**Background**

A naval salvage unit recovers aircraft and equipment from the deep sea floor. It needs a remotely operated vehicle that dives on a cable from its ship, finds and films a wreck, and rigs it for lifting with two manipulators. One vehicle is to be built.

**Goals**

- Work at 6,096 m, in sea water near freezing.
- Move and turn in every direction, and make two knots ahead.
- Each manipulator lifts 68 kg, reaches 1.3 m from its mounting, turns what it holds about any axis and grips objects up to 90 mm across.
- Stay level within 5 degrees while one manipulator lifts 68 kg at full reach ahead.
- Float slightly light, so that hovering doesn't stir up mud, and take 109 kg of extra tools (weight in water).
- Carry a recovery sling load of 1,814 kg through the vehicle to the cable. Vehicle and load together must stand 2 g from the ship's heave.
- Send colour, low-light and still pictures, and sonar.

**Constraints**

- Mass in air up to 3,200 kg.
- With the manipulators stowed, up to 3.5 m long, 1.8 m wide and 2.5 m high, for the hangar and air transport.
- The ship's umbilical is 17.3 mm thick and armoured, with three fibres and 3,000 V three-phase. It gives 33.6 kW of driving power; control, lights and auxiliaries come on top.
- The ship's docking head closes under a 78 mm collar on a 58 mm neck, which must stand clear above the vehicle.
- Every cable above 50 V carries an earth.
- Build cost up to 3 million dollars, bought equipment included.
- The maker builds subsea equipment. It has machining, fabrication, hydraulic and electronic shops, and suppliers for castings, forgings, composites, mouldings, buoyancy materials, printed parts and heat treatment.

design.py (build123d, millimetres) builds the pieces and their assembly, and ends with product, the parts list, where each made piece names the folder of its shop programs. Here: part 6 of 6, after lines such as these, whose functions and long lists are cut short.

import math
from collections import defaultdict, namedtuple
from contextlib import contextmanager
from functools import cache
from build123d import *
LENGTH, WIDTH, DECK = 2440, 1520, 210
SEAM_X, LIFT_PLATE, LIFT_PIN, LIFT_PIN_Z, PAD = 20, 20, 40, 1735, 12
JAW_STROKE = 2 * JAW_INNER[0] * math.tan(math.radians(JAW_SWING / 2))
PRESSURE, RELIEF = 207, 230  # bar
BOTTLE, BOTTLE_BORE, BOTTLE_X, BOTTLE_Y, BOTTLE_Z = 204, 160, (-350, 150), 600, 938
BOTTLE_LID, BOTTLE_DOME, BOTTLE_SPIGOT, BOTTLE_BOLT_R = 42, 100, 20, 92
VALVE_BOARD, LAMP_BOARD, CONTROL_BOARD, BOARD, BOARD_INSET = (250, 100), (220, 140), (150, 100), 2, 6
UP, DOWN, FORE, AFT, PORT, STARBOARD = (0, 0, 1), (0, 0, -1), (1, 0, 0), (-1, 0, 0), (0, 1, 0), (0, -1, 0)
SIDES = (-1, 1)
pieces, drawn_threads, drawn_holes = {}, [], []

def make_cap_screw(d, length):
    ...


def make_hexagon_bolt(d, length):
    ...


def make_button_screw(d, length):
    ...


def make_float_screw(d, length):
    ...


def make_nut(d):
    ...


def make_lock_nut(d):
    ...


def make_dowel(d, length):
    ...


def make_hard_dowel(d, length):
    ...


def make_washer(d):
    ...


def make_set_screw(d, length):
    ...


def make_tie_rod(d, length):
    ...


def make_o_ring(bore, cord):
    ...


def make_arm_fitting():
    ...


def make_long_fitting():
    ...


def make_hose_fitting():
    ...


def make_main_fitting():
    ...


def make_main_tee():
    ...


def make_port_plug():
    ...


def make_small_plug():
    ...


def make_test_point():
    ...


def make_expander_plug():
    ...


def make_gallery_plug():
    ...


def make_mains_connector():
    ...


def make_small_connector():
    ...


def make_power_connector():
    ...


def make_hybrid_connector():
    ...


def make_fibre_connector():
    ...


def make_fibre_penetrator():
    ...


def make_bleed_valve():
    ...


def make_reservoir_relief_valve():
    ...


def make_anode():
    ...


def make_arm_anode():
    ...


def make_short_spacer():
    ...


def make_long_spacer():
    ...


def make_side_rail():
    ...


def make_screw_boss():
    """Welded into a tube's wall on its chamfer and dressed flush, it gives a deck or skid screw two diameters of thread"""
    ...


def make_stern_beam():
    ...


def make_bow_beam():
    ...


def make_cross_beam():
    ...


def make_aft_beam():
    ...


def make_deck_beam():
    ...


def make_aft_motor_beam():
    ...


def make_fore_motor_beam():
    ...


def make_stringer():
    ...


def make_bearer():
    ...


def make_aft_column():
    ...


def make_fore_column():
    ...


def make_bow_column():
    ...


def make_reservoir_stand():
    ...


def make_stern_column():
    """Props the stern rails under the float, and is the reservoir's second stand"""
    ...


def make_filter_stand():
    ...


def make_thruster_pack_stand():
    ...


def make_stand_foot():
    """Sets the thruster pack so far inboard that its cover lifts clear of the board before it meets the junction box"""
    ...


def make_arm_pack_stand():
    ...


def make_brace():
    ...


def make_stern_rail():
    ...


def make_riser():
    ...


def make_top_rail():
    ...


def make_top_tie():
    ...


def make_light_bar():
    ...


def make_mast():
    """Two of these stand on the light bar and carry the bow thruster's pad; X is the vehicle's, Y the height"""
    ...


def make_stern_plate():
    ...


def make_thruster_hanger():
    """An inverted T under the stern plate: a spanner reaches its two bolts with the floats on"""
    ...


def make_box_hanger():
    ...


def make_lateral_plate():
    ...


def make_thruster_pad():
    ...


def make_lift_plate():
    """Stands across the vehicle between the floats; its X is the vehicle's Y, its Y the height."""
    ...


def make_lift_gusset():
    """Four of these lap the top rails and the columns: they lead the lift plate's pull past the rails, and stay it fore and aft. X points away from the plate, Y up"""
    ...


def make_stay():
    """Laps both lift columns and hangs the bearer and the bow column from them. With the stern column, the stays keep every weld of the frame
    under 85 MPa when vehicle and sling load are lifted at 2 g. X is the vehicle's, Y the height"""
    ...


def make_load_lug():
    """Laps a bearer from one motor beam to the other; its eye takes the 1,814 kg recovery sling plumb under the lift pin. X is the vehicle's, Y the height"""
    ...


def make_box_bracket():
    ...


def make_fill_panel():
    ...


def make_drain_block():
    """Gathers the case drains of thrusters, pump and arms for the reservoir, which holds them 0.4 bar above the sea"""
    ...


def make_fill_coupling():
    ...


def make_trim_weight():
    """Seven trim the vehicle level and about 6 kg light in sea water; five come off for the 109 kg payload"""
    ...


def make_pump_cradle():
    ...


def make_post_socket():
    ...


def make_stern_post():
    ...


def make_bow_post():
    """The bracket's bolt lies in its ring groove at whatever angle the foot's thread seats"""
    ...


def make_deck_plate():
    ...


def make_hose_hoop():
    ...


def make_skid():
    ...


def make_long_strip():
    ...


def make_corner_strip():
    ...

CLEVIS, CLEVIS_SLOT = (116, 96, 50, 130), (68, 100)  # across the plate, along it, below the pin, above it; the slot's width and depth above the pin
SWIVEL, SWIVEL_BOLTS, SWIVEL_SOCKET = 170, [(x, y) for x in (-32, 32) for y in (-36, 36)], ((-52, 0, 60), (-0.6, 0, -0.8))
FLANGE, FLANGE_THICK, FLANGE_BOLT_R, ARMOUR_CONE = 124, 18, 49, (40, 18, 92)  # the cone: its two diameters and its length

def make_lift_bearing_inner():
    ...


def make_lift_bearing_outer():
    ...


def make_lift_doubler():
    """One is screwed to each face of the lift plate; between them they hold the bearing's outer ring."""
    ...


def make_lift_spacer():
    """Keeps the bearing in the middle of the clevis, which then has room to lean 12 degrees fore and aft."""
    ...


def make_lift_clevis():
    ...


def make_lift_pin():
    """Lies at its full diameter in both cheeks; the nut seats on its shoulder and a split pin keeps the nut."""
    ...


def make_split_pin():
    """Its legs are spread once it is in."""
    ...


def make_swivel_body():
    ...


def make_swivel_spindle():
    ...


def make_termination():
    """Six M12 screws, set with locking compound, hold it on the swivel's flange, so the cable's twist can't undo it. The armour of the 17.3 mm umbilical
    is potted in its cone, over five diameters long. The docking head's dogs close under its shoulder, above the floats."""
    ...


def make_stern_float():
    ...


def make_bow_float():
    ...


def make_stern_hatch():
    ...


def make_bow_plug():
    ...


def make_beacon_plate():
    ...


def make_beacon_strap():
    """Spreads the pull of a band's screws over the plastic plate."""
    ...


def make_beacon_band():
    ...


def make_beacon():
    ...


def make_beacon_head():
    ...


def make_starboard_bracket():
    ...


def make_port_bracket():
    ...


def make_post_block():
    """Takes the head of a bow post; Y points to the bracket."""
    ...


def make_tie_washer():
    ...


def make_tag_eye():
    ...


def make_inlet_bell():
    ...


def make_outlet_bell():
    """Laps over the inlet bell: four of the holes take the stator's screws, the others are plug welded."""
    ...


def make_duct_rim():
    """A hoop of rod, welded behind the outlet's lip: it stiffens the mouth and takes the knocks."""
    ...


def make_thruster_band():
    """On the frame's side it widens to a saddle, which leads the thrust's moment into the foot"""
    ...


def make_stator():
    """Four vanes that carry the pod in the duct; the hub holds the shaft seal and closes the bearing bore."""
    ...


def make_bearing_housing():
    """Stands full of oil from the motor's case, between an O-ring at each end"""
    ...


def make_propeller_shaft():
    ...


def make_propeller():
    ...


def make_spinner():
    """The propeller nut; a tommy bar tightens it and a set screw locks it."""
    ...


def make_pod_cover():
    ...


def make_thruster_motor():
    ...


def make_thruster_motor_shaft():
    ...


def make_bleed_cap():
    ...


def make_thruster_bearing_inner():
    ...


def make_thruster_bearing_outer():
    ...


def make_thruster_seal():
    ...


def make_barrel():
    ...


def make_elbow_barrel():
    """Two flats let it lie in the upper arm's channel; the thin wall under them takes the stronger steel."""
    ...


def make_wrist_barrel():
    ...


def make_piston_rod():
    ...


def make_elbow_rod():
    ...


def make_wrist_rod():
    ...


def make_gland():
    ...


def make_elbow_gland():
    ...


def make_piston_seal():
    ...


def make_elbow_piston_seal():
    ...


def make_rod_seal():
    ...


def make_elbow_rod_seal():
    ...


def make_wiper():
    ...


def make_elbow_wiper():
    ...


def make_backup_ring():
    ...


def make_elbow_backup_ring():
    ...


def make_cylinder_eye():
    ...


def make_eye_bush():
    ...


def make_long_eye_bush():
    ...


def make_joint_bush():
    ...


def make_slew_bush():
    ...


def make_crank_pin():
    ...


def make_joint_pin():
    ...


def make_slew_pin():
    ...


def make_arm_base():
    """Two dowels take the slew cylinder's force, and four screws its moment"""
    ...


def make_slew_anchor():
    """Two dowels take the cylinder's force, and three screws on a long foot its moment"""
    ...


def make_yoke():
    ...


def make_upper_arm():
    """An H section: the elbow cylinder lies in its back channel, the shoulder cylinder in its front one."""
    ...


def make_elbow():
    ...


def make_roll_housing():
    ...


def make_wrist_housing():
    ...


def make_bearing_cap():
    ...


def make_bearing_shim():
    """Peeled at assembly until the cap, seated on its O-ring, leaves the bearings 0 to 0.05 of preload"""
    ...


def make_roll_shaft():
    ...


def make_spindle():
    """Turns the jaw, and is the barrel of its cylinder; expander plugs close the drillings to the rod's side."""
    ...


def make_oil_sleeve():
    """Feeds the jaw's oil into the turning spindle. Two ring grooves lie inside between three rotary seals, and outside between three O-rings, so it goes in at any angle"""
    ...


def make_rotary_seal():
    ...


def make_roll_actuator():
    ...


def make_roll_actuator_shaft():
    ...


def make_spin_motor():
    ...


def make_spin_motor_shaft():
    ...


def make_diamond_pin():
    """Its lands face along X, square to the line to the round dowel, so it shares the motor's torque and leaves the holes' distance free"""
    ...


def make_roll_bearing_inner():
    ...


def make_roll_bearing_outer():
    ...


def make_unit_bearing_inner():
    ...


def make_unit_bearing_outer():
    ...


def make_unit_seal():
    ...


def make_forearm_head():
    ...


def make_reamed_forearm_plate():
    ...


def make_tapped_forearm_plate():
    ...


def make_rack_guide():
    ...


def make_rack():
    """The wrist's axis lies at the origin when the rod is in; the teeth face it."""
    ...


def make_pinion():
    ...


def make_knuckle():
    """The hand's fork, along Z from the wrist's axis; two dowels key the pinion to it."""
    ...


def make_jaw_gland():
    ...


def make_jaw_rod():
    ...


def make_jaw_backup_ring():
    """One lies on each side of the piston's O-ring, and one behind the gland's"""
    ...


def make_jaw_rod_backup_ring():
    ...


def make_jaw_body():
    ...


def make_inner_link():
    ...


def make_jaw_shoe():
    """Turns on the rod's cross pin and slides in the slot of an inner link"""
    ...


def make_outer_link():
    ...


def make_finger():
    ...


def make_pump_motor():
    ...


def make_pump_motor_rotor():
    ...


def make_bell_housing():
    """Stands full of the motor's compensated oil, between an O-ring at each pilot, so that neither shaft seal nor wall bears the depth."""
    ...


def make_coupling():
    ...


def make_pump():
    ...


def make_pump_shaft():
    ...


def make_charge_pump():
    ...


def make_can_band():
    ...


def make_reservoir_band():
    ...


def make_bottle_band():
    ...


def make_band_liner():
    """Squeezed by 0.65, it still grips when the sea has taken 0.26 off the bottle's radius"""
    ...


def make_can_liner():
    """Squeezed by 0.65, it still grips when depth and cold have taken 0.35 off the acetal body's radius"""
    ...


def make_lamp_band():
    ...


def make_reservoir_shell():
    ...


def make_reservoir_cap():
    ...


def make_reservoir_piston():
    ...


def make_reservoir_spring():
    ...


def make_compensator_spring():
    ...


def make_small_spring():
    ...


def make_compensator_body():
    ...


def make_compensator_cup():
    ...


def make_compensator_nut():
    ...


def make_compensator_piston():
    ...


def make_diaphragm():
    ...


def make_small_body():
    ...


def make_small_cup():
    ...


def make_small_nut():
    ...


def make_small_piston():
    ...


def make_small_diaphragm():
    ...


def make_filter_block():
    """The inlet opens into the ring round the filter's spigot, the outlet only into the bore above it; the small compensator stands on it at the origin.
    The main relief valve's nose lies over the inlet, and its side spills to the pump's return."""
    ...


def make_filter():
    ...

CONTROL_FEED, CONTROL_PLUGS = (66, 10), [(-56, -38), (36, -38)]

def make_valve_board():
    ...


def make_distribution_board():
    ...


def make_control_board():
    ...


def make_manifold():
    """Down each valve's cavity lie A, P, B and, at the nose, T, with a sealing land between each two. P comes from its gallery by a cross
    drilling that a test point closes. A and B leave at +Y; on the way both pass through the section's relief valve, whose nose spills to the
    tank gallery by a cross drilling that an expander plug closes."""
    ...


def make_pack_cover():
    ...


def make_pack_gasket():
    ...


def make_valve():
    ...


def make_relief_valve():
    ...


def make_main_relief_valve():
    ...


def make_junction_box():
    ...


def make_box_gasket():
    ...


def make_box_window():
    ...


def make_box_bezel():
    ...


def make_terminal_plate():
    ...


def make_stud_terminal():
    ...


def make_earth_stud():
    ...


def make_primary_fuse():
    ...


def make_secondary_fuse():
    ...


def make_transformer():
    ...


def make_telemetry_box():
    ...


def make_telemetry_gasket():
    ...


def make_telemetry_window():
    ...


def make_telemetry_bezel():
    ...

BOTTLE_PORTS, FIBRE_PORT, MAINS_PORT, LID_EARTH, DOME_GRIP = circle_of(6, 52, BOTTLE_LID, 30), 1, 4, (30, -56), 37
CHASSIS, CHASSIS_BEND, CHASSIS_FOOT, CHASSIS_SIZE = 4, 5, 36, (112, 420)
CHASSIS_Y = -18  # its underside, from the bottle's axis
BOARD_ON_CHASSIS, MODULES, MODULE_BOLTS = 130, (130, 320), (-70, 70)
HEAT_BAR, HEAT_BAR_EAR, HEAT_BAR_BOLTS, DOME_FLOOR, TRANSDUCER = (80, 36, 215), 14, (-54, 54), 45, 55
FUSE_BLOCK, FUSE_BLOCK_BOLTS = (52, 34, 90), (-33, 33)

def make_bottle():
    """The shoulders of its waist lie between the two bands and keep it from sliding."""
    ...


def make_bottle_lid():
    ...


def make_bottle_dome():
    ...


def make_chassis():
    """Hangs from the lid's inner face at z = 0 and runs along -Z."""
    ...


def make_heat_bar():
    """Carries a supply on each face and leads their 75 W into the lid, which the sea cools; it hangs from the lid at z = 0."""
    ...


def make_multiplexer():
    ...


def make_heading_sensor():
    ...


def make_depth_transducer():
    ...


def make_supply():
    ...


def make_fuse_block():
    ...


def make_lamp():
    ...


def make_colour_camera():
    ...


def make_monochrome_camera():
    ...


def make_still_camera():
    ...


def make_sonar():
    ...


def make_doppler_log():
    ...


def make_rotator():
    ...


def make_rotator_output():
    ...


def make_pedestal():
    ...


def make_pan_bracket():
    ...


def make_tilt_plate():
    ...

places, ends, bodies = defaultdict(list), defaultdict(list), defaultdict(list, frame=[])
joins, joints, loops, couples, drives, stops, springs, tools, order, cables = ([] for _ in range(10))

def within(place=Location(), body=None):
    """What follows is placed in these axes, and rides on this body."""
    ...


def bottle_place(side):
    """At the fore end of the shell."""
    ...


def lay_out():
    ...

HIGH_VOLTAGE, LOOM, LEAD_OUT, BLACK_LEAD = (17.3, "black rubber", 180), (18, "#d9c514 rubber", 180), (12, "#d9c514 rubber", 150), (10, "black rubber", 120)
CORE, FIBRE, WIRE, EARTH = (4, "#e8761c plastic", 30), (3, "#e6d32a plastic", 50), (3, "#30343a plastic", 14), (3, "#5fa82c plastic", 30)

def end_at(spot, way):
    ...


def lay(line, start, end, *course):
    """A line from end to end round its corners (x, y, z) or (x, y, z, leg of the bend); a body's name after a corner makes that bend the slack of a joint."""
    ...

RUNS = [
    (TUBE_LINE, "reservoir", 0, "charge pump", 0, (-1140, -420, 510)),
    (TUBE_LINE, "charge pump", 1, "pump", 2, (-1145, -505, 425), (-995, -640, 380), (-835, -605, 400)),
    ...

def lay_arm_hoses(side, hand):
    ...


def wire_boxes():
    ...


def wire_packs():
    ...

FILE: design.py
def wire_bottles():
    face, level, far = -BOTTLE_SPIGOT - MODULES[0] + 62, CHASSIS_Y - 18, -BOTTLE_SPIGOT - MODULES[0] - 62
    on_board = lambda plug: end_at((plug[1], CHASSIS_Y + CHASSIS + 12 + BOARD, plug[0] - BOTTLE_SPIGOT - BOARD_ON_CHASSIS), PORT)
    pins = lambda x, y, z: end_at((x, y, z - 12), DOWN)
    with within(bottle_place(-1)):
        lay(EARTH, end_at((LID_EARTH[0], LID_EARTH[1], -BOTTLE_SPIGOT - 34), DOWN), end_at((LID_EARTH[0], CHASSIS_Y - 32, face), UP))  # the cables' screens
        lay(WIRE, pins(*BOTTLE_PORTS[0]), on_board(CONTROL_FEED), (*BOTTLE_PORTS[0][:2], -50))
        for k, (x, y, z) in list(enumerate(BOTTLE_PORTS))[1:]:
            edge = math.copysign(64, x - 1)
            lay(FIBRE if k == FIBRE_PORT else WIRE, pins(x, y, z), end_at((x * 0.6 - 15 * (y > 40), level + math.copysign(8, y), face), UP), (x, y, -44), *[(edge, 10, -48 - k), (edge, -30, -54 - k)] * (y > 0))
        for plug, middle in zip(CONTROL_PLUGS[::-1], MODULES):
            z = plug[0] - BOTTLE_SPIGOT - BOARD_ON_CHASSIS
            lay(WIRE, on_board(plug), end_at((-38, level, -BOTTLE_SPIGOT - middle), AFT), (-68, 12, z), (-70, level - 2, -BOTTLE_SPIGOT - middle))
        lay(WIRE, end_at((0, level, far + MODULES[0] - MODULES[1]), DOWN), end_at((0, 0, BOTTLE_X[0] - BOTTLE_X[1] - DOME_FLOOR + TRANSDUCER), UP), (0, level, -465))
    with within(bottle_place(1)):
        level, (wide, deep, high), block = HEAT_BAR[1] / 2 + 22, FUSE_BLOCK, -BOTTLE_SPIGOT - HEAT_BAR[2]
        x, y, z = BOTTLE_PORTS[MAINS_PORT]
        lay(WIRE, pins(x - 1, y, z), end_at((x - 8, -level, face), UP), (x - 1, y, -40))
        lay(EARTH, pins(x + 1, y, z), end_at((LID_EARTH[0] - 6, LID_EARTH[1], -BOTTLE_SPIGOT - 20), AFT), (x + 1, y, -40))
        lay(WIRE, *[end_at((20, side * level, face), UP) for side in SIDES], *[(50, side * 28, face + 16) for side in SIDES])  # the mains go on to the second supply
        for side in SIDES:
            lay(CORE, end_at((0, side * level, far), DOWN), end_at((0, side * deep / 2, block - 30), (0, side, 0)), (0, side * level, block - 30, 14))
        for k, (x, y, z) in enumerate(BOTTLE_PORTS):  # each outlet has its own fuse
            if k != MAINS_PORT:
                side, lane, fuse = math.copysign(1, x - 1), y * 0.85, block - high + 10 + 8 * k
                lay(WIRE, pins(x, y, z), end_at((side * wide / 2, 0, fuse), (side, 0, 0)), (x, y, -44), (side * 56, lane, -72), (side * 56, lane, fuse + 40))


def lay_cables():
    for line, source, outlet, load, inlet, *course in RUNS:
        lay(line, ends[source][outlet], ends[load][inlet], *course)
    with within(Pos(SEAM_X, 0, LIFT_PIN_Z + CLEVIS[3] + SWIVEL + 4 + FLANGE_THICK), "termination"):
        lay(HIGH_VOLTAGE, end_at((0, 0, 2), UP), end_at((0, 0, 300), DOWN))  # the umbilical; 11,000 m of it stay on the ship's winch
    lay_arm_hoses(-1, "starboard")
    lay_arm_hoses(1, "port")
    wire_boxes()
    wire_packs()
    wire_bottles()


# ---------------------------------------------------------------- At work: it flies in, reaches down, grips, twists and lifts

THRUSTERS = ("starboard axial", "port axial", "bow lateral", "stern lateral", "starboard vertical", "port vertical", "bow vertical")
ARM_JOINTS = ("slew", "shoulder", "elbow", "forearm roll", "wrist bend stroke", "wrist spin", "jaw")
OPEN, SHUT = round(JAW_STROKE / 2 - 0.1, 1), round(0.1 - JAW_STROKE / 2, 1)
# Seconds, camera pan and tilt, starboard arm, port arm
WORK = [(1.4, (-20, 15), (-20, 25, 95, 0, 20, 0, OPEN), (20, 15, 70, 0, 10, 0, OPEN)),
        (1.4, (-10, -30), (18, 75, 130, 0, 68, 60, OPEN), (-10, 45, 110, 60, 52, 0, OPEN)),
        (0.7, (-10, -30), (18, 75, 130, 0, 68, 60, SHUT), (-10, 45, 110, 60, 52, 90, SHUT)),
        (1.4, (25, 10), (-40, 30, 115, -100, 36, 360, SHUT), (30, 65, 130, -40, 73, 360, SHUT)),
        (1.3, (0, 0), (0, 0, 0, 0, 0, 360, 0), (0, 0, 0, 0, 0, 360, 0))]
SHOW = [{"seconds": seconds, "move": {"camera pan": pan, "camera tilt": tilt, **{name: 1080 * k for name in (*THRUSTERS, "pump")},
                                      **{f"{hand} {name}": value for hand, pose in zip(("starboard", "port"), arms) for name, value in zip(ARM_JOINTS, pose)}}}
        for k, (seconds, (pan, tilt), *arms) in enumerate(WORK, 1)]


if __name__ == "__main__":
    lay_out()
    assembly = Compound(children=[
        *[place * make_side_rail() for place in places["Side rail"]],  # Side rail
        *[place * make_stern_beam() for place in places["Stern beam"]],  # Stern beam
        *[place * make_aft_beam() for place in places["Aft beam"]],  # Aft beam
        *[place * make_aft_motor_beam() for place in places["Aft motor beam"]],  # Aft motor beam
        *[place * make_fore_motor_beam() for place in places["Fore motor beam"]],  # Fore motor beam
        *[place * make_cross_beam() for place in places["Cross beam"]],  # Cross beam
        *[place * make_deck_beam() for place in places["Deck beam"]],  # Deck beam
        *[place * make_bow_beam() for place in places["Bow beam"]],  # Bow beam
        *[place * make_screw_boss() for place in places["Screw boss"]],  # Screw boss
        *[place * make_drain_block() for place in places["Drain block"]],  # Drain block
        *[place * make_stringer() for place in places["Stringer"]],  # Stringer
        *[place * make_pump_cradle() for place in places["Pump cradle"]],  # Pump cradle
        *[place * make_fill_panel() for place in places["Fill panel"]],  # Fill panel
        *[place * make_filter_stand() for place in places["Filter stand"]],  # Filter stand
        *[place * make_reservoir_stand() for place in places["Reservoir stand"]],  # Reservoir stand
        *[place * make_stern_column() for place in places["Stern column"]],  # Stern column
        *[place * make_bearer() for place in places["Bearer"]],  # Bearer
        *[place * make_load_lug() for place in places["Load lug"]],  # Load lug
        *[place * make_box_bracket() for place in places["Box bracket"]],  # Box bracket
        *[place * make_arm_pack_stand() for place in places["Arm pack stand"]],  # Arm pack stand
        *[place * make_stand_foot() for place in places["Stand foot"]],  # Stand foot
        *[place * make_thruster_pack_stand() for place in places["Thruster pack stand"]],  # Thruster pack stand
        *[place * make_aft_column() for place in places["Aft column"]],  # Aft column
        *[place * make_fore_column() for place in places["Fore column"]],  # Fore column
        *[place * make_brace() for place in places["Brace"]],  # Brace
        *[place * make_bow_column() for place in places["Bow column"]],  # Bow column
        *[place * make_stay() for place in places["Stay"]],  # Stay
        *[place * make_top_rail() for place in places["Top rail"]],  # Top rail
        *[place * make_riser() for place in places["Riser"]],  # Riser
        *[place * make_stern_rail() for place in places["Stern rail"]],  # Stern rail
        *[place * make_post_socket() for place in places["Post socket"]],  # Post socket
        *[place * make_stern_post() for place in places["Stern post"]],  # Stern post
        *[place * make_top_tie() for place in places["Top tie"]],  # Top tie
        *[place * make_stern_plate() for place in places["Stern plate"]],  # Stern plate
        *[place * make_thruster_hanger() for place in places["Thruster hanger"]],  # Thruster hanger
        *[place * make_lateral_plate() for place in places["Lateral plate"]],  # Lateral plate
        *[place * make_lift_plate() for place in places["Lift plate"]],  # Lift plate
        *[place * make_thruster_pad() for place in places["Thruster pad"]],  # Thruster pad
        *[place * make_lift_gusset() for place in places["Lift gusset"]],  # Lift gusset
        *[place * make_light_bar() for place in places["Light bar"]],  # Light bar
        *[place * make_mast() for place in places["Mast"]],  # Mast
        *[place * make_skid() for place in places["Skid"]],  # Skid
        *[place * make_long_strip() for place in places["Long strip"]],  # Long strip
        *[place * make_corner_strip() for place in places["Corner strip"]],  # Corner strip
        *[place * make_anode() for place in places["Anode"]],  # Anode
        *[place * make_fill_coupling() for place in places["Fill coupling"]],  # Fill coupling
        *[place * make_trim_weight() for place in places["Trim weight"]],  # Trim weight
        *[place * make_lamp() for place in places["Lamp"]],  # Lamp
        *[place * make_lamp_band() for place in places["Lamp band"]],  # Lamp band
        *[place * make_monochrome_camera() for place in places["Monochrome camera"]],  # Monochrome camera
        *[place * make_still_camera() for place in places["Still camera"]],  # Still camera
        *[place * make_sonar() for place in places["Sonar"]],  # Sonar
        *[place * make_doppler_log() for place in places["Doppler log"]],  # Doppler log
        *[place * make_can_band() for place in places["Can band"]],  # Can band
        *[place * make_manifold() for place in places["Manifold"]],  # Manifold
        *[place * make_valve() for place in places["Valve"]],  # Valve
        *[place * make_relief_valve() for place in places["Relief valve"]],  # Relief valve
        *[place * make_test_point() for place in places["Test point"]],  # Test point
        *[place * make_gallery_plug() for place in places["Gallery plug"]],  # Gallery plug
        *[place * make_hose_fitting() for place in places["Hose fitting"]],  # Hose fitting
        *[place * make_main_tee() for place in places["Main tee"]],  # Main tee
        *[place * make_main_fitting() for place in places["Main fitting"]],  # Main fitting
        *[place * make_long_spacer() for place in places["Long spacer"]],  # Long spacer
        *[place * make_valve_board() for place in places["Valve board"]],  # Valve board
        *[place * make_pack_gasket() for place in places["Pack gasket"]],  # Pack gasket
        *[place * make_pack_cover() for place in places["Pack cover"]],  # Pack cover
        *[place * make_small_connector() for place in places["Small connector"]],  # Small connector
        *[place * make_bleed_valve() for place in places["Bleed valve"]],  # Bleed valve
        *[place * make_small_plug() for place in places["Small plug"]],  # Small plug
        *[place * make_junction_box() for place in places["Junction box"]],  # Junction box
        *[place * make_short_spacer() for place in places["Short spacer"]],  # Short spacer
        *[place * make_terminal_plate() for place in places["Terminal plate"]],  # Terminal plate
        *[place * make_stud_terminal() for place in places["Stud terminal"]],  # Stud terminal
        *[place * make_earth_stud() for place in places["Earth stud"]],  # Earth stud
        *[place * make_hybrid_connector() for place in places["Hybrid connector"]],  # Hybrid connector
        *[place * make_power_connector() for place in places["Power connector"]],  # Power connector
        *[place * make_fibre_connector() for place in places["Fibre connector"]],  # Fibre connector
        *[place * make_mains_connector() for place in places["Mains connector"]],  # Mains connector
        *[place * make_box_gasket() for place in places["Box gasket"]],  # Box gasket
        *[place * make_box_window() for place in places["Box window"]],  # Box window
        *[place * make_box_bezel() for place in places["Box bezel"]],  # Box bezel
        *[place * make_transformer() for place in places["Transformer"]],  # Transformer
        *[place * make_primary_fuse() for place in places["Primary fuse"]],  # Primary fuse
        *[place * make_secondary_fuse() for place in places["Secondary fuse"]],  # Secondary fuse
        *[place * make_port_plug() for place in places["Port plug"]],  # Port plug
        *[place * make_compensator_body() for place in places["Compensator body"]],  # Compensator body
        *[place * make_can_liner() for place in places["Can liner"]],  # Can liner
        *[place * make_compensator_spring() for place in places["Compensator spring"]],  # Compensator spring
        *[place * make_compensator_piston() for place in places["Compensator piston"]],  # Compensator piston
        *[place * make_diaphragm() for place in places["Diaphragm"]],  # Diaphragm
        *[place * make_compensator_cup() for place in places["Compensator cup"]],  # Compensator cup
        *[place * make_compensator_nut() for place in places["Compensator nut"]],  # Compensator nut
        *[place * make_pump_motor() for place in places["Pump motor"]],  # Pump motor
        *[place * make_pump_motor_rotor() for place in places["Pump motor rotor"]],  # Pump motor rotor
        *[place * make_coupling() for place in places["Coupling"]],  # Coupling
        *[place * make_bell_housing() for place in places["Bell housing"]],  # Bell housing
        *[place * make_pump() for place in places["Pump"]],  # Pump
        *[place * make_pump_shaft() for place in places["Pump shaft"]],  # Pump shaft
        *[place * make_charge_pump() for place in places["Charge pump"]],  # Charge pump
        *[place * make_reservoir_shell() for place in places["Reservoir shell"]],  # Reservoir shell
        *[place * make_reservoir_band() for place in places["Reservoir band"]],  # Reservoir band
        *[place * make_reservoir_piston() for place in places["Reservoir piston"]],  # Reservoir piston
        *[place * make_reservoir_spring() for place in places["Reservoir spring"]],  # Reservoir spring
        *[place * make_reservoir_cap() for place in places["Reservoir cap"]],  # Reservoir cap
        *[place * make_deck_plate() for place in places["Deck plate"]],  # Deck plate
        *[place * make_hose_hoop() for place in places["Hose hoop"]],  # Hose hoop
        *[place * make_bearing_housing() for place in places["Bearing housing"]],  # Bearing housing
        *[place * make_propeller_shaft() for place in places["Propeller shaft"]],  # Propeller shaft
        *[place * make_thruster_bearing_inner() for place in places["Thruster bearing inner"]],  # Thruster bearing inner
        *[place * make_thruster_bearing_outer() for place in places["Thruster bearing outer"]],  # Thruster bearing outer
        *[place * make_stator() for place in places["Stator"]],  # Stator
        *[place * make_thruster_seal() for place in places["Thruster seal"]],  # Thruster seal
        *[place * make_thruster_motor() for place in places["Thruster motor"]],  # Thruster motor
        *[place * make_thruster_motor_shaft() for place in places["Thruster motor shaft"]],  # Thruster motor shaft

        *[place * make_pod_cover() for place in places["Pod cover"]],  # Pod cover
        *[place * make_bleed_cap() for place in places["Bleed cap"]],  # Bleed cap
        *[place * make_arm_fitting() for place in places["Arm fitting"]],  # Arm fitting
        *[place * make_propeller() for place in places["Propeller"]],  # Propeller
        *[place * make_spinner() for place in places["Spinner"]],  # Spinner
        *[place * make_inlet_bell() for place in places["Inlet bell"]],  # Inlet bell
        *[place * make_thruster_band() for place in places["Thruster band"]],  # Thruster band
        *[place * make_outlet_bell() for place in places["Outlet bell"]],  # Outlet bell
        *[place * make_duct_rim() for place in places["Duct rim"]],  # Duct rim
        *[place * make_filter_block() for place in places["Filter block"]],  # Filter block
        *[place * make_filter() for place in places["Filter"]],  # Filter
        *[place * make_main_relief_valve() for place in places["Main relief valve"]],  # Main relief valve
        *[place * make_reservoir_relief_valve() for place in places["Reservoir relief valve"]],  # Reservoir relief valve
        *[place * make_small_body() for place in places["Small body"]],  # Small body
        *[place * make_small_spring() for place in places["Small spring"]],  # Small spring
        *[place * make_small_piston() for place in places["Small piston"]],  # Small piston
        *[place * make_small_diaphragm() for place in places["Small diaphragm"]],  # Small diaphragm
        *[place * make_small_cup() for place in places["Small cup"]],  # Small cup
        *[place * make_small_nut() for place in places["Small nut"]],  # Small nut
        *[place * make_bottle() for place in places["Bottle"]],  # Bottle
        *[place * make_band_liner() for place in places["Band liner"]],  # Band liner
        *[place * make_bottle_band() for place in places["Bottle band"]],  # Bottle band
        *[place * make_bottle_dome() for place in places["Bottle dome"]],  # Bottle dome
        *[place * make_depth_transducer() for place in places["Depth transducer"]],  # Depth transducer
        *[place * make_bottle_lid() for place in places["Bottle lid"]],  # Bottle lid
        *[place * make_fibre_penetrator() for place in places["Fibre penetrator"]],  # Fibre penetrator
        *[place * make_chassis() for place in places["Chassis"]],  # Chassis
        *[place * make_control_board() for place in places["Control board"]],  # Control board
        *[place * make_multiplexer() for place in places["Multiplexer"]],  # Multiplexer
        *[place * make_heading_sensor() for place in places["Heading sensor"]],  # Heading sensor
        *[place * make_heat_bar() for place in places["Heat bar"]],  # Heat bar
        *[place * make_supply() for place in places["Supply"]],  # Supply
        *[place * make_fuse_block() for place in places["Fuse block"]],  # Fuse block
        *[place * make_telemetry_box() for place in places["Telemetry box"]],  # Telemetry box
        *[place * make_distribution_board() for place in places["Distribution board"]],  # Distribution board
        *[place * make_telemetry_gasket() for place in places["Telemetry gasket"]],  # Telemetry gasket
        *[place * make_telemetry_window() for place in places["Telemetry window"]],  # Telemetry window
        *[place * make_telemetry_bezel() for place in places["Telemetry bezel"]],  # Telemetry bezel
        *[place * make_box_hanger() for place in places["Box hanger"]],  # Box hanger
        *[place * make_pedestal() for place in places["Pedestal"]],  # Pedestal
        *[place * make_rotator() for place in places["Rotator"]],  # Rotator
        *[place * make_rotator_output() for place in places["Rotator output"]],  # Rotator output
        *[place * make_pan_bracket() for place in places["Pan bracket"]],  # Pan bracket
        *[place * make_tilt_plate() for place in places["Tilt plate"]],  # Tilt plate
        *[place * make_colour_camera() for place in places["Colour camera"]],  # Colour camera
        *[place * make_arm_base() for place in places["Arm base"]],  # Arm base
        *[place * make_yoke() for place in places["Yoke"]],  # Yoke
        *[place * make_joint_bush() for place in places["Joint bush"]],  # Joint bush
        *[place * make_arm_anode() for place in places["Arm anode"]],  # Arm anode
        *[place * make_slew_bush() for place in places["Slew bush"]],  # Slew bush
        *[place * make_slew_pin() for place in places["Slew pin"]],  # Slew pin
        *[place * make_upper_arm() for place in places["Upper arm"]],  # Upper arm
        *[place * make_joint_pin() for place in places["Joint pin"]],  # Joint pin
        *[place * make_barrel() for place in places["Barrel"]],  # Barrel
        *[place * make_piston_rod() for place in places["Piston rod"]],  # Piston rod
        *[place * make_piston_seal() for place in places["Piston seal"]],  # Piston seal
        *[place * make_gland() for place in places["Gland"]],  # Gland
        *[place * make_backup_ring() for place in places["Backup ring"]],  # Backup ring
        *[place * make_rod_seal() for place in places["Rod seal"]],  # Rod seal
        *[place * make_wiper() for place in places["Wiper"]],  # Wiper
        *[place * make_cylinder_eye() for place in places["Cylinder eye"]],  # Cylinder eye
        *[place * make_long_eye_bush() for place in places["Long eye bush"]],  # Long eye bush
        *[place * make_eye_bush() for place in places["Eye bush"]],  # Eye bush
        *[place * make_crank_pin() for place in places["Crank pin"]],  # Crank pin
        *[place * make_elbow_barrel() for place in places["Elbow barrel"]],  # Elbow barrel
        *[place * make_elbow_rod() for place in places["Elbow rod"]],  # Elbow rod
        *[place * make_elbow_piston_seal() for place in places["Elbow piston seal"]],  # Elbow piston seal
        *[place * make_elbow_gland() for place in places["Elbow gland"]],  # Elbow gland
        *[place * make_elbow_backup_ring() for place in places["Elbow backup ring"]],  # Elbow backup ring
        *[place * make_elbow_rod_seal() for place in places["Elbow rod seal"]],  # Elbow rod seal
        *[place * make_elbow_wiper() for place in places["Elbow wiper"]],  # Elbow wiper
        *[place * make_elbow() for place in places["Elbow"]],  # Elbow
        *[place * make_roll_housing() for place in places["Roll housing"]],  # Roll housing
        *[place * make_diamond_pin() for place in places["Diamond pin"]],  # Diamond pin
        *[place * make_roll_actuator() for place in places["Roll actuator"]],  # Roll actuator
        *[place * make_roll_actuator_shaft() for place in places["Roll actuator shaft"]],  # Roll actuator shaft
        *[place * make_roll_shaft() for place in places["Roll shaft"]],  # Roll shaft
        *[place * make_roll_bearing_inner() for place in places["Roll bearing inner"]],  # Roll bearing inner
        *[place * make_roll_bearing_outer() for place in places["Roll bearing outer"]],  # Roll bearing outer
        *[place * make_bearing_shim() for place in places["Bearing shim"]],  # Bearing shim
        *[place * make_bearing_cap() for place in places["Bearing cap"]],  # Bearing cap
        *[place * make_unit_seal() for place in places["Unit seal"]],  # Unit seal
        *[place * make_long_fitting() for place in places["Long fitting"]],  # Long fitting
        *[place * make_forearm_head() for place in places["Forearm head"]],  # Forearm head
        *[place * make_wrist_barrel() for place in places["Wrist barrel"]],  # Wrist barrel
        *[place * make_wrist_rod() for place in places["Wrist rod"]],  # Wrist rod
        *[place * make_rack() for place in places["Rack"]],  # Rack
        *[place * make_knuckle() for place in places["Knuckle"]],  # Knuckle
        *[place * make_wrist_housing() for place in places["Wrist housing"]],  # Wrist housing
        *[place * make_spin_motor() for place in places["Spin motor"]],  # Spin motor
        *[place * make_spin_motor_shaft() for place in places["Spin motor shaft"]],  # Spin motor shaft
        *[place * make_spindle() for place in places["Spindle"]],  # Spindle
        *[place * make_expander_plug() for place in places["Expander plug"]],  # Expander plug
        *[place * make_oil_sleeve() for place in places["Oil sleeve"]],  # Oil sleeve
        *[place * make_rotary_seal() for place in places["Rotary seal"]],  # Rotary seal
        *[place * make_unit_bearing_inner() for place in places["Unit bearing inner"]],  # Unit bearing inner
        *[place * make_unit_bearing_outer() for place in places["Unit bearing outer"]],  # Unit bearing outer
        *[place * make_jaw_rod() for place in places["Jaw rod"]],  # Jaw rod
        *[place * make_jaw_backup_ring() for place in places["Jaw backup ring"]],  # Jaw backup ring
        *[place * make_jaw_gland() for place in places["Jaw gland"]],  # Jaw gland
        *[place * make_jaw_rod_backup_ring() for place in places["Jaw rod backup ring"]],  # Jaw rod backup ring
        *[place * make_jaw_body() for place in places["Jaw body"]],  # Jaw body
        *[place * make_inner_link() for place in places["Inner link"]],  # Inner link
        *[place * make_jaw_shoe() for place in places["Jaw shoe"]],  # Jaw shoe
        *[place * make_outer_link() for place in places["Outer link"]],  # Outer link
        *[place * make_finger() for place in places["Finger"]],  # Finger
        *[place * make_pinion() for place in places["Pinion"]],  # Pinion
        *[place * make_rack_guide() for place in places["Rack guide"]],  # Rack guide
        *[place * make_reamed_forearm_plate() for place in places["Reamed forearm plate"]],  # Reamed forearm plate
        *[place * make_tapped_forearm_plate() for place in places["Tapped forearm plate"]],  # Tapped forearm plate
        *[place * make_slew_anchor() for place in places["Slew anchor"]],  # Slew anchor
        *[place * make_lift_bearing_outer() for place in places["Lift bearing outer"]],  # Lift bearing outer
        *[place * make_lift_bearing_inner() for place in places["Lift bearing inner"]],  # Lift bearing inner
        *[place * make_lift_doubler() for place in places["Lift doubler"]],  # Lift doubler
        *[place * make_lift_spacer() for place in places["Lift spacer"]],  # Lift spacer
        *[place * make_lift_clevis() for place in places["Lift clevis"]],  # Lift clevis
        *[place * make_lift_pin() for place in places["Lift pin"]],  # Lift pin
        *[place * make_split_pin() for place in places["Split pin"]],  # Split pin
        *[place * make_swivel_body() for place in places["Swivel body"]],  # Swivel body
        *[place * make_swivel_spindle() for place in places["Swivel spindle"]],  # Swivel spindle
        *[place * make_termination() for place in places["Termination"]],  # Termination
        *[place * make_stern_float() for place in places["Stern float"]],  # Stern float
        *[place * make_bow_float() for place in places["Bow float"]],  # Bow float
        *[place * make_tie_washer() for place in places["Tie washer"]],  # Tie washer
        *[place * make_stern_hatch() for place in places["Stern hatch"]],  # Stern hatch
        *[place * make_bow_plug() for place in places["Bow plug"]],  # Bow plug
        *[place * make_bow_post() for place in places["Bow post"]],  # Bow post
        *[place * make_post_block() for place in places["Post block"]],  # Post block
        *[place * make_starboard_bracket() for place in places["Starboard bracket"]],  # Starboard bracket
        *[place * make_port_bracket() for place in places["Port bracket"]],  # Port bracket
        *[place * make_tag_eye() for place in places["Tag eye"]],  # Tag eye
        *[place * make_beacon() for place in places["Beacon"]],  # Beacon
        *[place * make_beacon_head() for place in places["Beacon head"]],  # Beacon head
        *[place * make_beacon_band() for place in places["Beacon band"]],  # Beacon band
        *[place * make_beacon_plate() for place in places["Beacon plate"]],  # Beacon plate
        *[place * make_beacon_strap() for place in places["Beacon strap"]],  # Beacon strap
        *[place * make_cap_screw(12, 60) for place in places["Cap screw M12x60"]],  # Cap screw M12x60
        *[place * make_cap_screw(10, 25) for place in places["Cap screw M10x25"]],  # Cap screw M10x25
        *[place * make_cap_screw(8, 20) for place in places["Cap screw M8x20"]],  # Cap screw M8x20
        *[place * make_tie_rod(12, 370) for place in places["Tie rod M12x370"]],  # Tie rod M12x370
        *[place * make_washer(12) for place in places["Washer M12"]],  # Washer M12
        *[place * make_nut(12) for place in places["Nut M12"]],  # Nut M12
        *[place * make_tie_rod(12, 290) for place in places["Tie rod M12x290"]],  # Tie rod M12x290
        *[place * make_cap_screw(6, 25) for place in places["Cap screw M6x25"]],  # Cap screw M6x25
        *[place * make_cap_screw(8, 75) for place in places["Cap screw M8x75"]],  # Cap screw M8x75
        *[place * make_cap_screw(8, 100) for place in places["Cap screw M8x100"]],  # Cap screw M8x100
        *[place * make_cap_screw(4, 8) for place in places["Cap screw M4x8"]],  # Cap screw M4x8
        *[place * make_cap_screw(6, 50) for place in places["Cap screw M6x50"]],  # Cap screw M6x50
        *[place * make_cap_screw(10, 75) for place in places["Cap screw M10x75"]],  # Cap screw M10x75
        *[place * make_cap_screw(4, 16) for place in places["Cap screw M4x16"]],  # Cap screw M4x16
        *[place * make_button_screw(5, 10) for place in places["Button screw M5x10"]],  # Button screw M5x10
        *[place * make_cap_screw(6, 40) for place in places["Cap screw M6x40"]],  # Cap screw M6x40
        *[place * make_cap_screw(8, 60) for place in places["Cap screw M8x60"]],  # Cap screw M8x60
        *[place * make_o_ring(129.5, 2) for place in places["O-ring 129.5x2"]],  # O-ring 129.5x2
        *[place * make_cap_screw(12, 40) for place in places["Cap screw M12x40"]],  # Cap screw M12x40
        *[place * make_o_ring(101, 2) for place in places["O-ring 101x2"]],  # O-ring 101x2
        *[place * make_cap_screw(12, 35) for place in places["Cap screw M12x35"]],  # Cap screw M12x35
        *[place * make_cap_screw(12, 130) for place in places["Cap screw M12x130"]],  # Cap screw M12x130
        *[place * make_o_ring(185, 5) for place in places["O-ring 185x5"]],  # O-ring 185x5
        *[place * make_cap_screw(6, 30) for place in places["Cap screw M6x30"]],  # Cap screw M6x30
        *[place * make_cap_screw(12, 30) for place in places["Cap screw M12x30"]],  # Cap screw M12x30
        *[place * make_dowel(16, 90) for place in places["Dowel 16x90"]],  # Dowel 16x90
        *[place * make_hard_dowel(16, 40) for place in places["Hard dowel 16x40"]],  # Hard dowel 16x40
        *[place * make_o_ring(51.5, 2) for place in places["O-ring 51.5x2"]],  # O-ring 51.5x2
        *[place * make_o_ring(79.5, 2) for place in places["O-ring 79.5x2"]],  # O-ring 79.5x2
        *[place * make_cap_screw(10, 30) for place in places["Cap screw M10x30"]],  # Cap screw M10x30
        *[place * make_button_screw(5, 16) for place in places["Button screw M5x16"]],  # Button screw M5x16
        *[place * make_set_screw(6, 12) for place in places["Set screw M6x12"]],  # Set screw M6x12
        *[place * make_button_screw(6, 20) for place in places["Button screw M6x20"]],  # Button screw M6x20
        *[place * make_hexagon_bolt(10, 25) for place in places["Hexagon bolt M10x25"]],  # Hexagon bolt M10x25
        *[place * make_o_ring(151, 5) for place in places["O-ring 151x5"]],  # O-ring 151x5
        *[place * make_cap_screw(6, 12) for place in places["Cap screw M6x12"]],  # Cap screw M6x12
        *[place * make_cap_screw(5, 8) for place in places["Cap screw M5x8"]],  # Cap screw M5x8
        *[place * make_cap_screw(8, 30) for place in places["Cap screw M8x30"]],  # Cap screw M8x30
        *[place * make_cap_screw(5, 12) for place in places["Cap screw M5x12"]],  # Cap screw M5x12
        *[place * make_cap_screw(10, 50) for place in places["Cap screw M10x50"]],  # Cap screw M10x50
        *[place * make_cap_screw(8, 35) for place in places["Cap screw M8x35"]],  # Cap screw M8x35
        *[place * make_cap_screw(6, 20) for place in places["Cap screw M6x20"]],  # Cap screw M6x20
        *[place * make_cap_screw(8, 25) for place in places["Cap screw M8x25"]],  # Cap screw M8x25
        *[place * make_cap_screw(6, 16) for place in places["Cap screw M6x16"]],  # Cap screw M6x16
        *[place * make_o_ring(41.5, 1.5) for place in places["O-ring 41.5x1.5"]],  # O-ring 41.5x1.5
        *[place * make_o_ring(34.5, 3) for place in places["O-ring 34.5x3"]],  # O-ring 34.5x3
        *[place * make_o_ring(45.5, 1.5) for place in places["O-ring 45.5x1.5"]],  # O-ring 45.5x1.5
        *[place * make_o_ring(39.5, 3) for place in places["O-ring 39.5x3"]],  # O-ring 39.5x3
        *[place * make_o_ring(77.5, 2) for place in places["O-ring 77.5x2"]],  # O-ring 77.5x2
        *[place * make_hard_dowel(8, 24) for place in places["Hard dowel 8x24"]],  # Hard dowel 8x24
        *[place * make_o_ring(84.5, 1.5) for place in places["O-ring 84.5x1.5"]],  # O-ring 84.5x1.5
        *[place * make_hard_dowel(8, 20) for place in places["Hard dowel 8x20"]],  # Hard dowel 8x20
        *[place * make_cap_screw(8, 40) for place in places["Cap screw M8x40"]],  # Cap screw M8x40
        *[place * make_hard_dowel(10, 75) for place in places["Hard dowel 10x75"]],  # Hard dowel 10x75
        *[place * make_o_ring(81.5, 2) for place in places["O-ring 81.5x2"]],  # O-ring 81.5x2
        *[place * make_hard_dowel(6, 20) for place in places["Hard dowel 6x20"]],  # Hard dowel 6x20
        *[place * make_o_ring(32.5, 3) for place in places["O-ring 32.5x3"]],  # O-ring 32.5x3
        *[place * make_o_ring(17.5, 3) for place in places["O-ring 17.5x3"]],  # O-ring 17.5x3
        *[place * make_hard_dowel(10, 60) for place in places["Hard dowel 10x60"]],  # Hard dowel 10x60
        *[place * make_dowel(10, 30) for place in places["Dowel 10x30"]],  # Dowel 10x30
        *[place * make_hard_dowel(10, 32) for place in places["Hard dowel 10x32"]],  # Hard dowel 10x32
        *[place * make_dowel(8, 50) for place in places["Dowel 8x50"]],  # Dowel 8x50
        *[place * make_hard_dowel(8, 75) for place in places["Hard dowel 8x75"]],  # Hard dowel 8x75
        *[place * make_dowel(16, 80) for place in places["Dowel 16x80"]],  # Dowel 16x80
        *[place * make_cap_screw(12, 65) for place in places["Cap screw M12x65"]],  # Cap screw M12x65
        *[place * make_washer(24) for place in places["Washer M24"]],  # Washer M24
        *[place * make_nut(24) for place in places["Nut M24"]],  # Nut M24
        *[place * make_hexagon_bolt(12, 35) for place in places["Hexagon bolt M12x35"]],  # Hexagon bolt M12x35
        *[place * make_tie_rod(16, 680) for place in places["Tie rod M16x680"]],  # Tie rod M16x680
        *[place * make_lock_nut(12) for place in places["Lock nut M12"]],  # Lock nut M12
        *[place * make_lock_nut(16) for place in places["Lock nut M16"]],  # Lock nut M16
        *[place * make_tie_rod(16, 1070) for place in places["Tie rod M16x1070"]],  # Tie rod M16x1070
        *[place * make_float_screw(6.3, 50) for place in places["Float screw 6.3x50"]],  # Float screw 6.3x50
        *[place * make_cap_screw(10, 80) for place in places["Cap screw M10x80"]],  # Cap screw M10x80
    ])
    product = {
        "name": "CURV-21 deep ocean salvage ROV",
        "yearly": 1,
        "pieces": pieces,
        "bodies": dict(bodies),
        "joins": joins,
        "joints": joints,
        "stops": stops,
        "loops": loops,
        "couples": couples,
        "springs": springs,
        "drives": drives,
        "tools": tools,
        # Rails and circuits:
        # 3,000 V three-phase, 8.5 A: umbilical, swivel, junction box; from its three studs to the 33.6 kW motor and, through two 2 A fuses, to the 2.5 kVA transformer.
        # 230 V, 11 A, on connectors of their own that no 24 V plug fits, behind two 12 A fuses and an earth-leakage trip: to the charge pump (4.8 A) through the junction box, and to the power bottle's two supplies (6 A).
        # Earth: the umbilical's armour and screen, by an earth core in every 3,000 V and 230 V cable and a stud in each box and bottle lid; the boxes' screws, in bare threads, bond the frame, and the lids' screws their hulls.
        # 24 V, 50 A, each cable with the RS-485 bus: from the power bottle's fuse block to the control bottle (3.5 A, fuse 7.5 A), the telemetry box (16 A on three pins a pole, fuse 20 A) and the three valve packs (5.7 A, fuse 7.5 A each).
        # Control bottle: the fibre comes in by a penetrator and ends at the multiplexer, which takes three cameras and the sonar (2.5 A with them, fuse 4 A); the control board masters the bus and reads heading, leaks and the depth transducer in the dome.
        # Telemetry box: the distribution board fuses and switches five lamps (2.5 A each), and feeds the Doppler log and the pan and tilt actuators, which hold their own drivers and encoders.
        # Oil at 207 bar, 83 L/min: pump, filter, thruster pack, starboard pack, port pack, and back to the pump; the charge pump makes up from the reservoir.
        # Relief: the main valve in the filter block spills to the return at 230 bar; each valve section's limiter spills either work line to tank.
        # Every oil-filled housing (boxes, pack covers, motor, bell housing) has a line from a compensator and a bleed valve at its highest point.
        # Drain, 0.4 bar above the sea: the cases of the seven thrusters and the pump and the arms' four bearing rooms, by the drain block to the reservoir. The fill line joins there, and a 1 bar valve relieves it.
        # Each thruster, cylinder, actuator and jaw has two hoses to its own valve, and each valve two 0.81 A coils on its pack's board. The arms are rate controlled, without encoders.
        # Stop: the button in the ship's cabin opens the 3,000 V contactor; the valves spring to centre and their load checks hold the arms.
        "cables": cables,
        "order": order,
        "balances": True,
        "show": SHOW,
        "carries": [{"on": ["Load lug-1", "Load lug-2"], "newtons": 17800}],
        "spec": {"grams": 2903000, "size": [None, WIDTH, 2130], "volts": 3000, "watts": 33600, "ip": 68,
                 "loads": [{"in": "Barrel-1", "bar": PRESSURE}, {"in": "Elbow barrel-1", "bar": PRESSURE}, {"in": "Wrist barrel-1", "bar": PRESSURE / 2}]},
    }
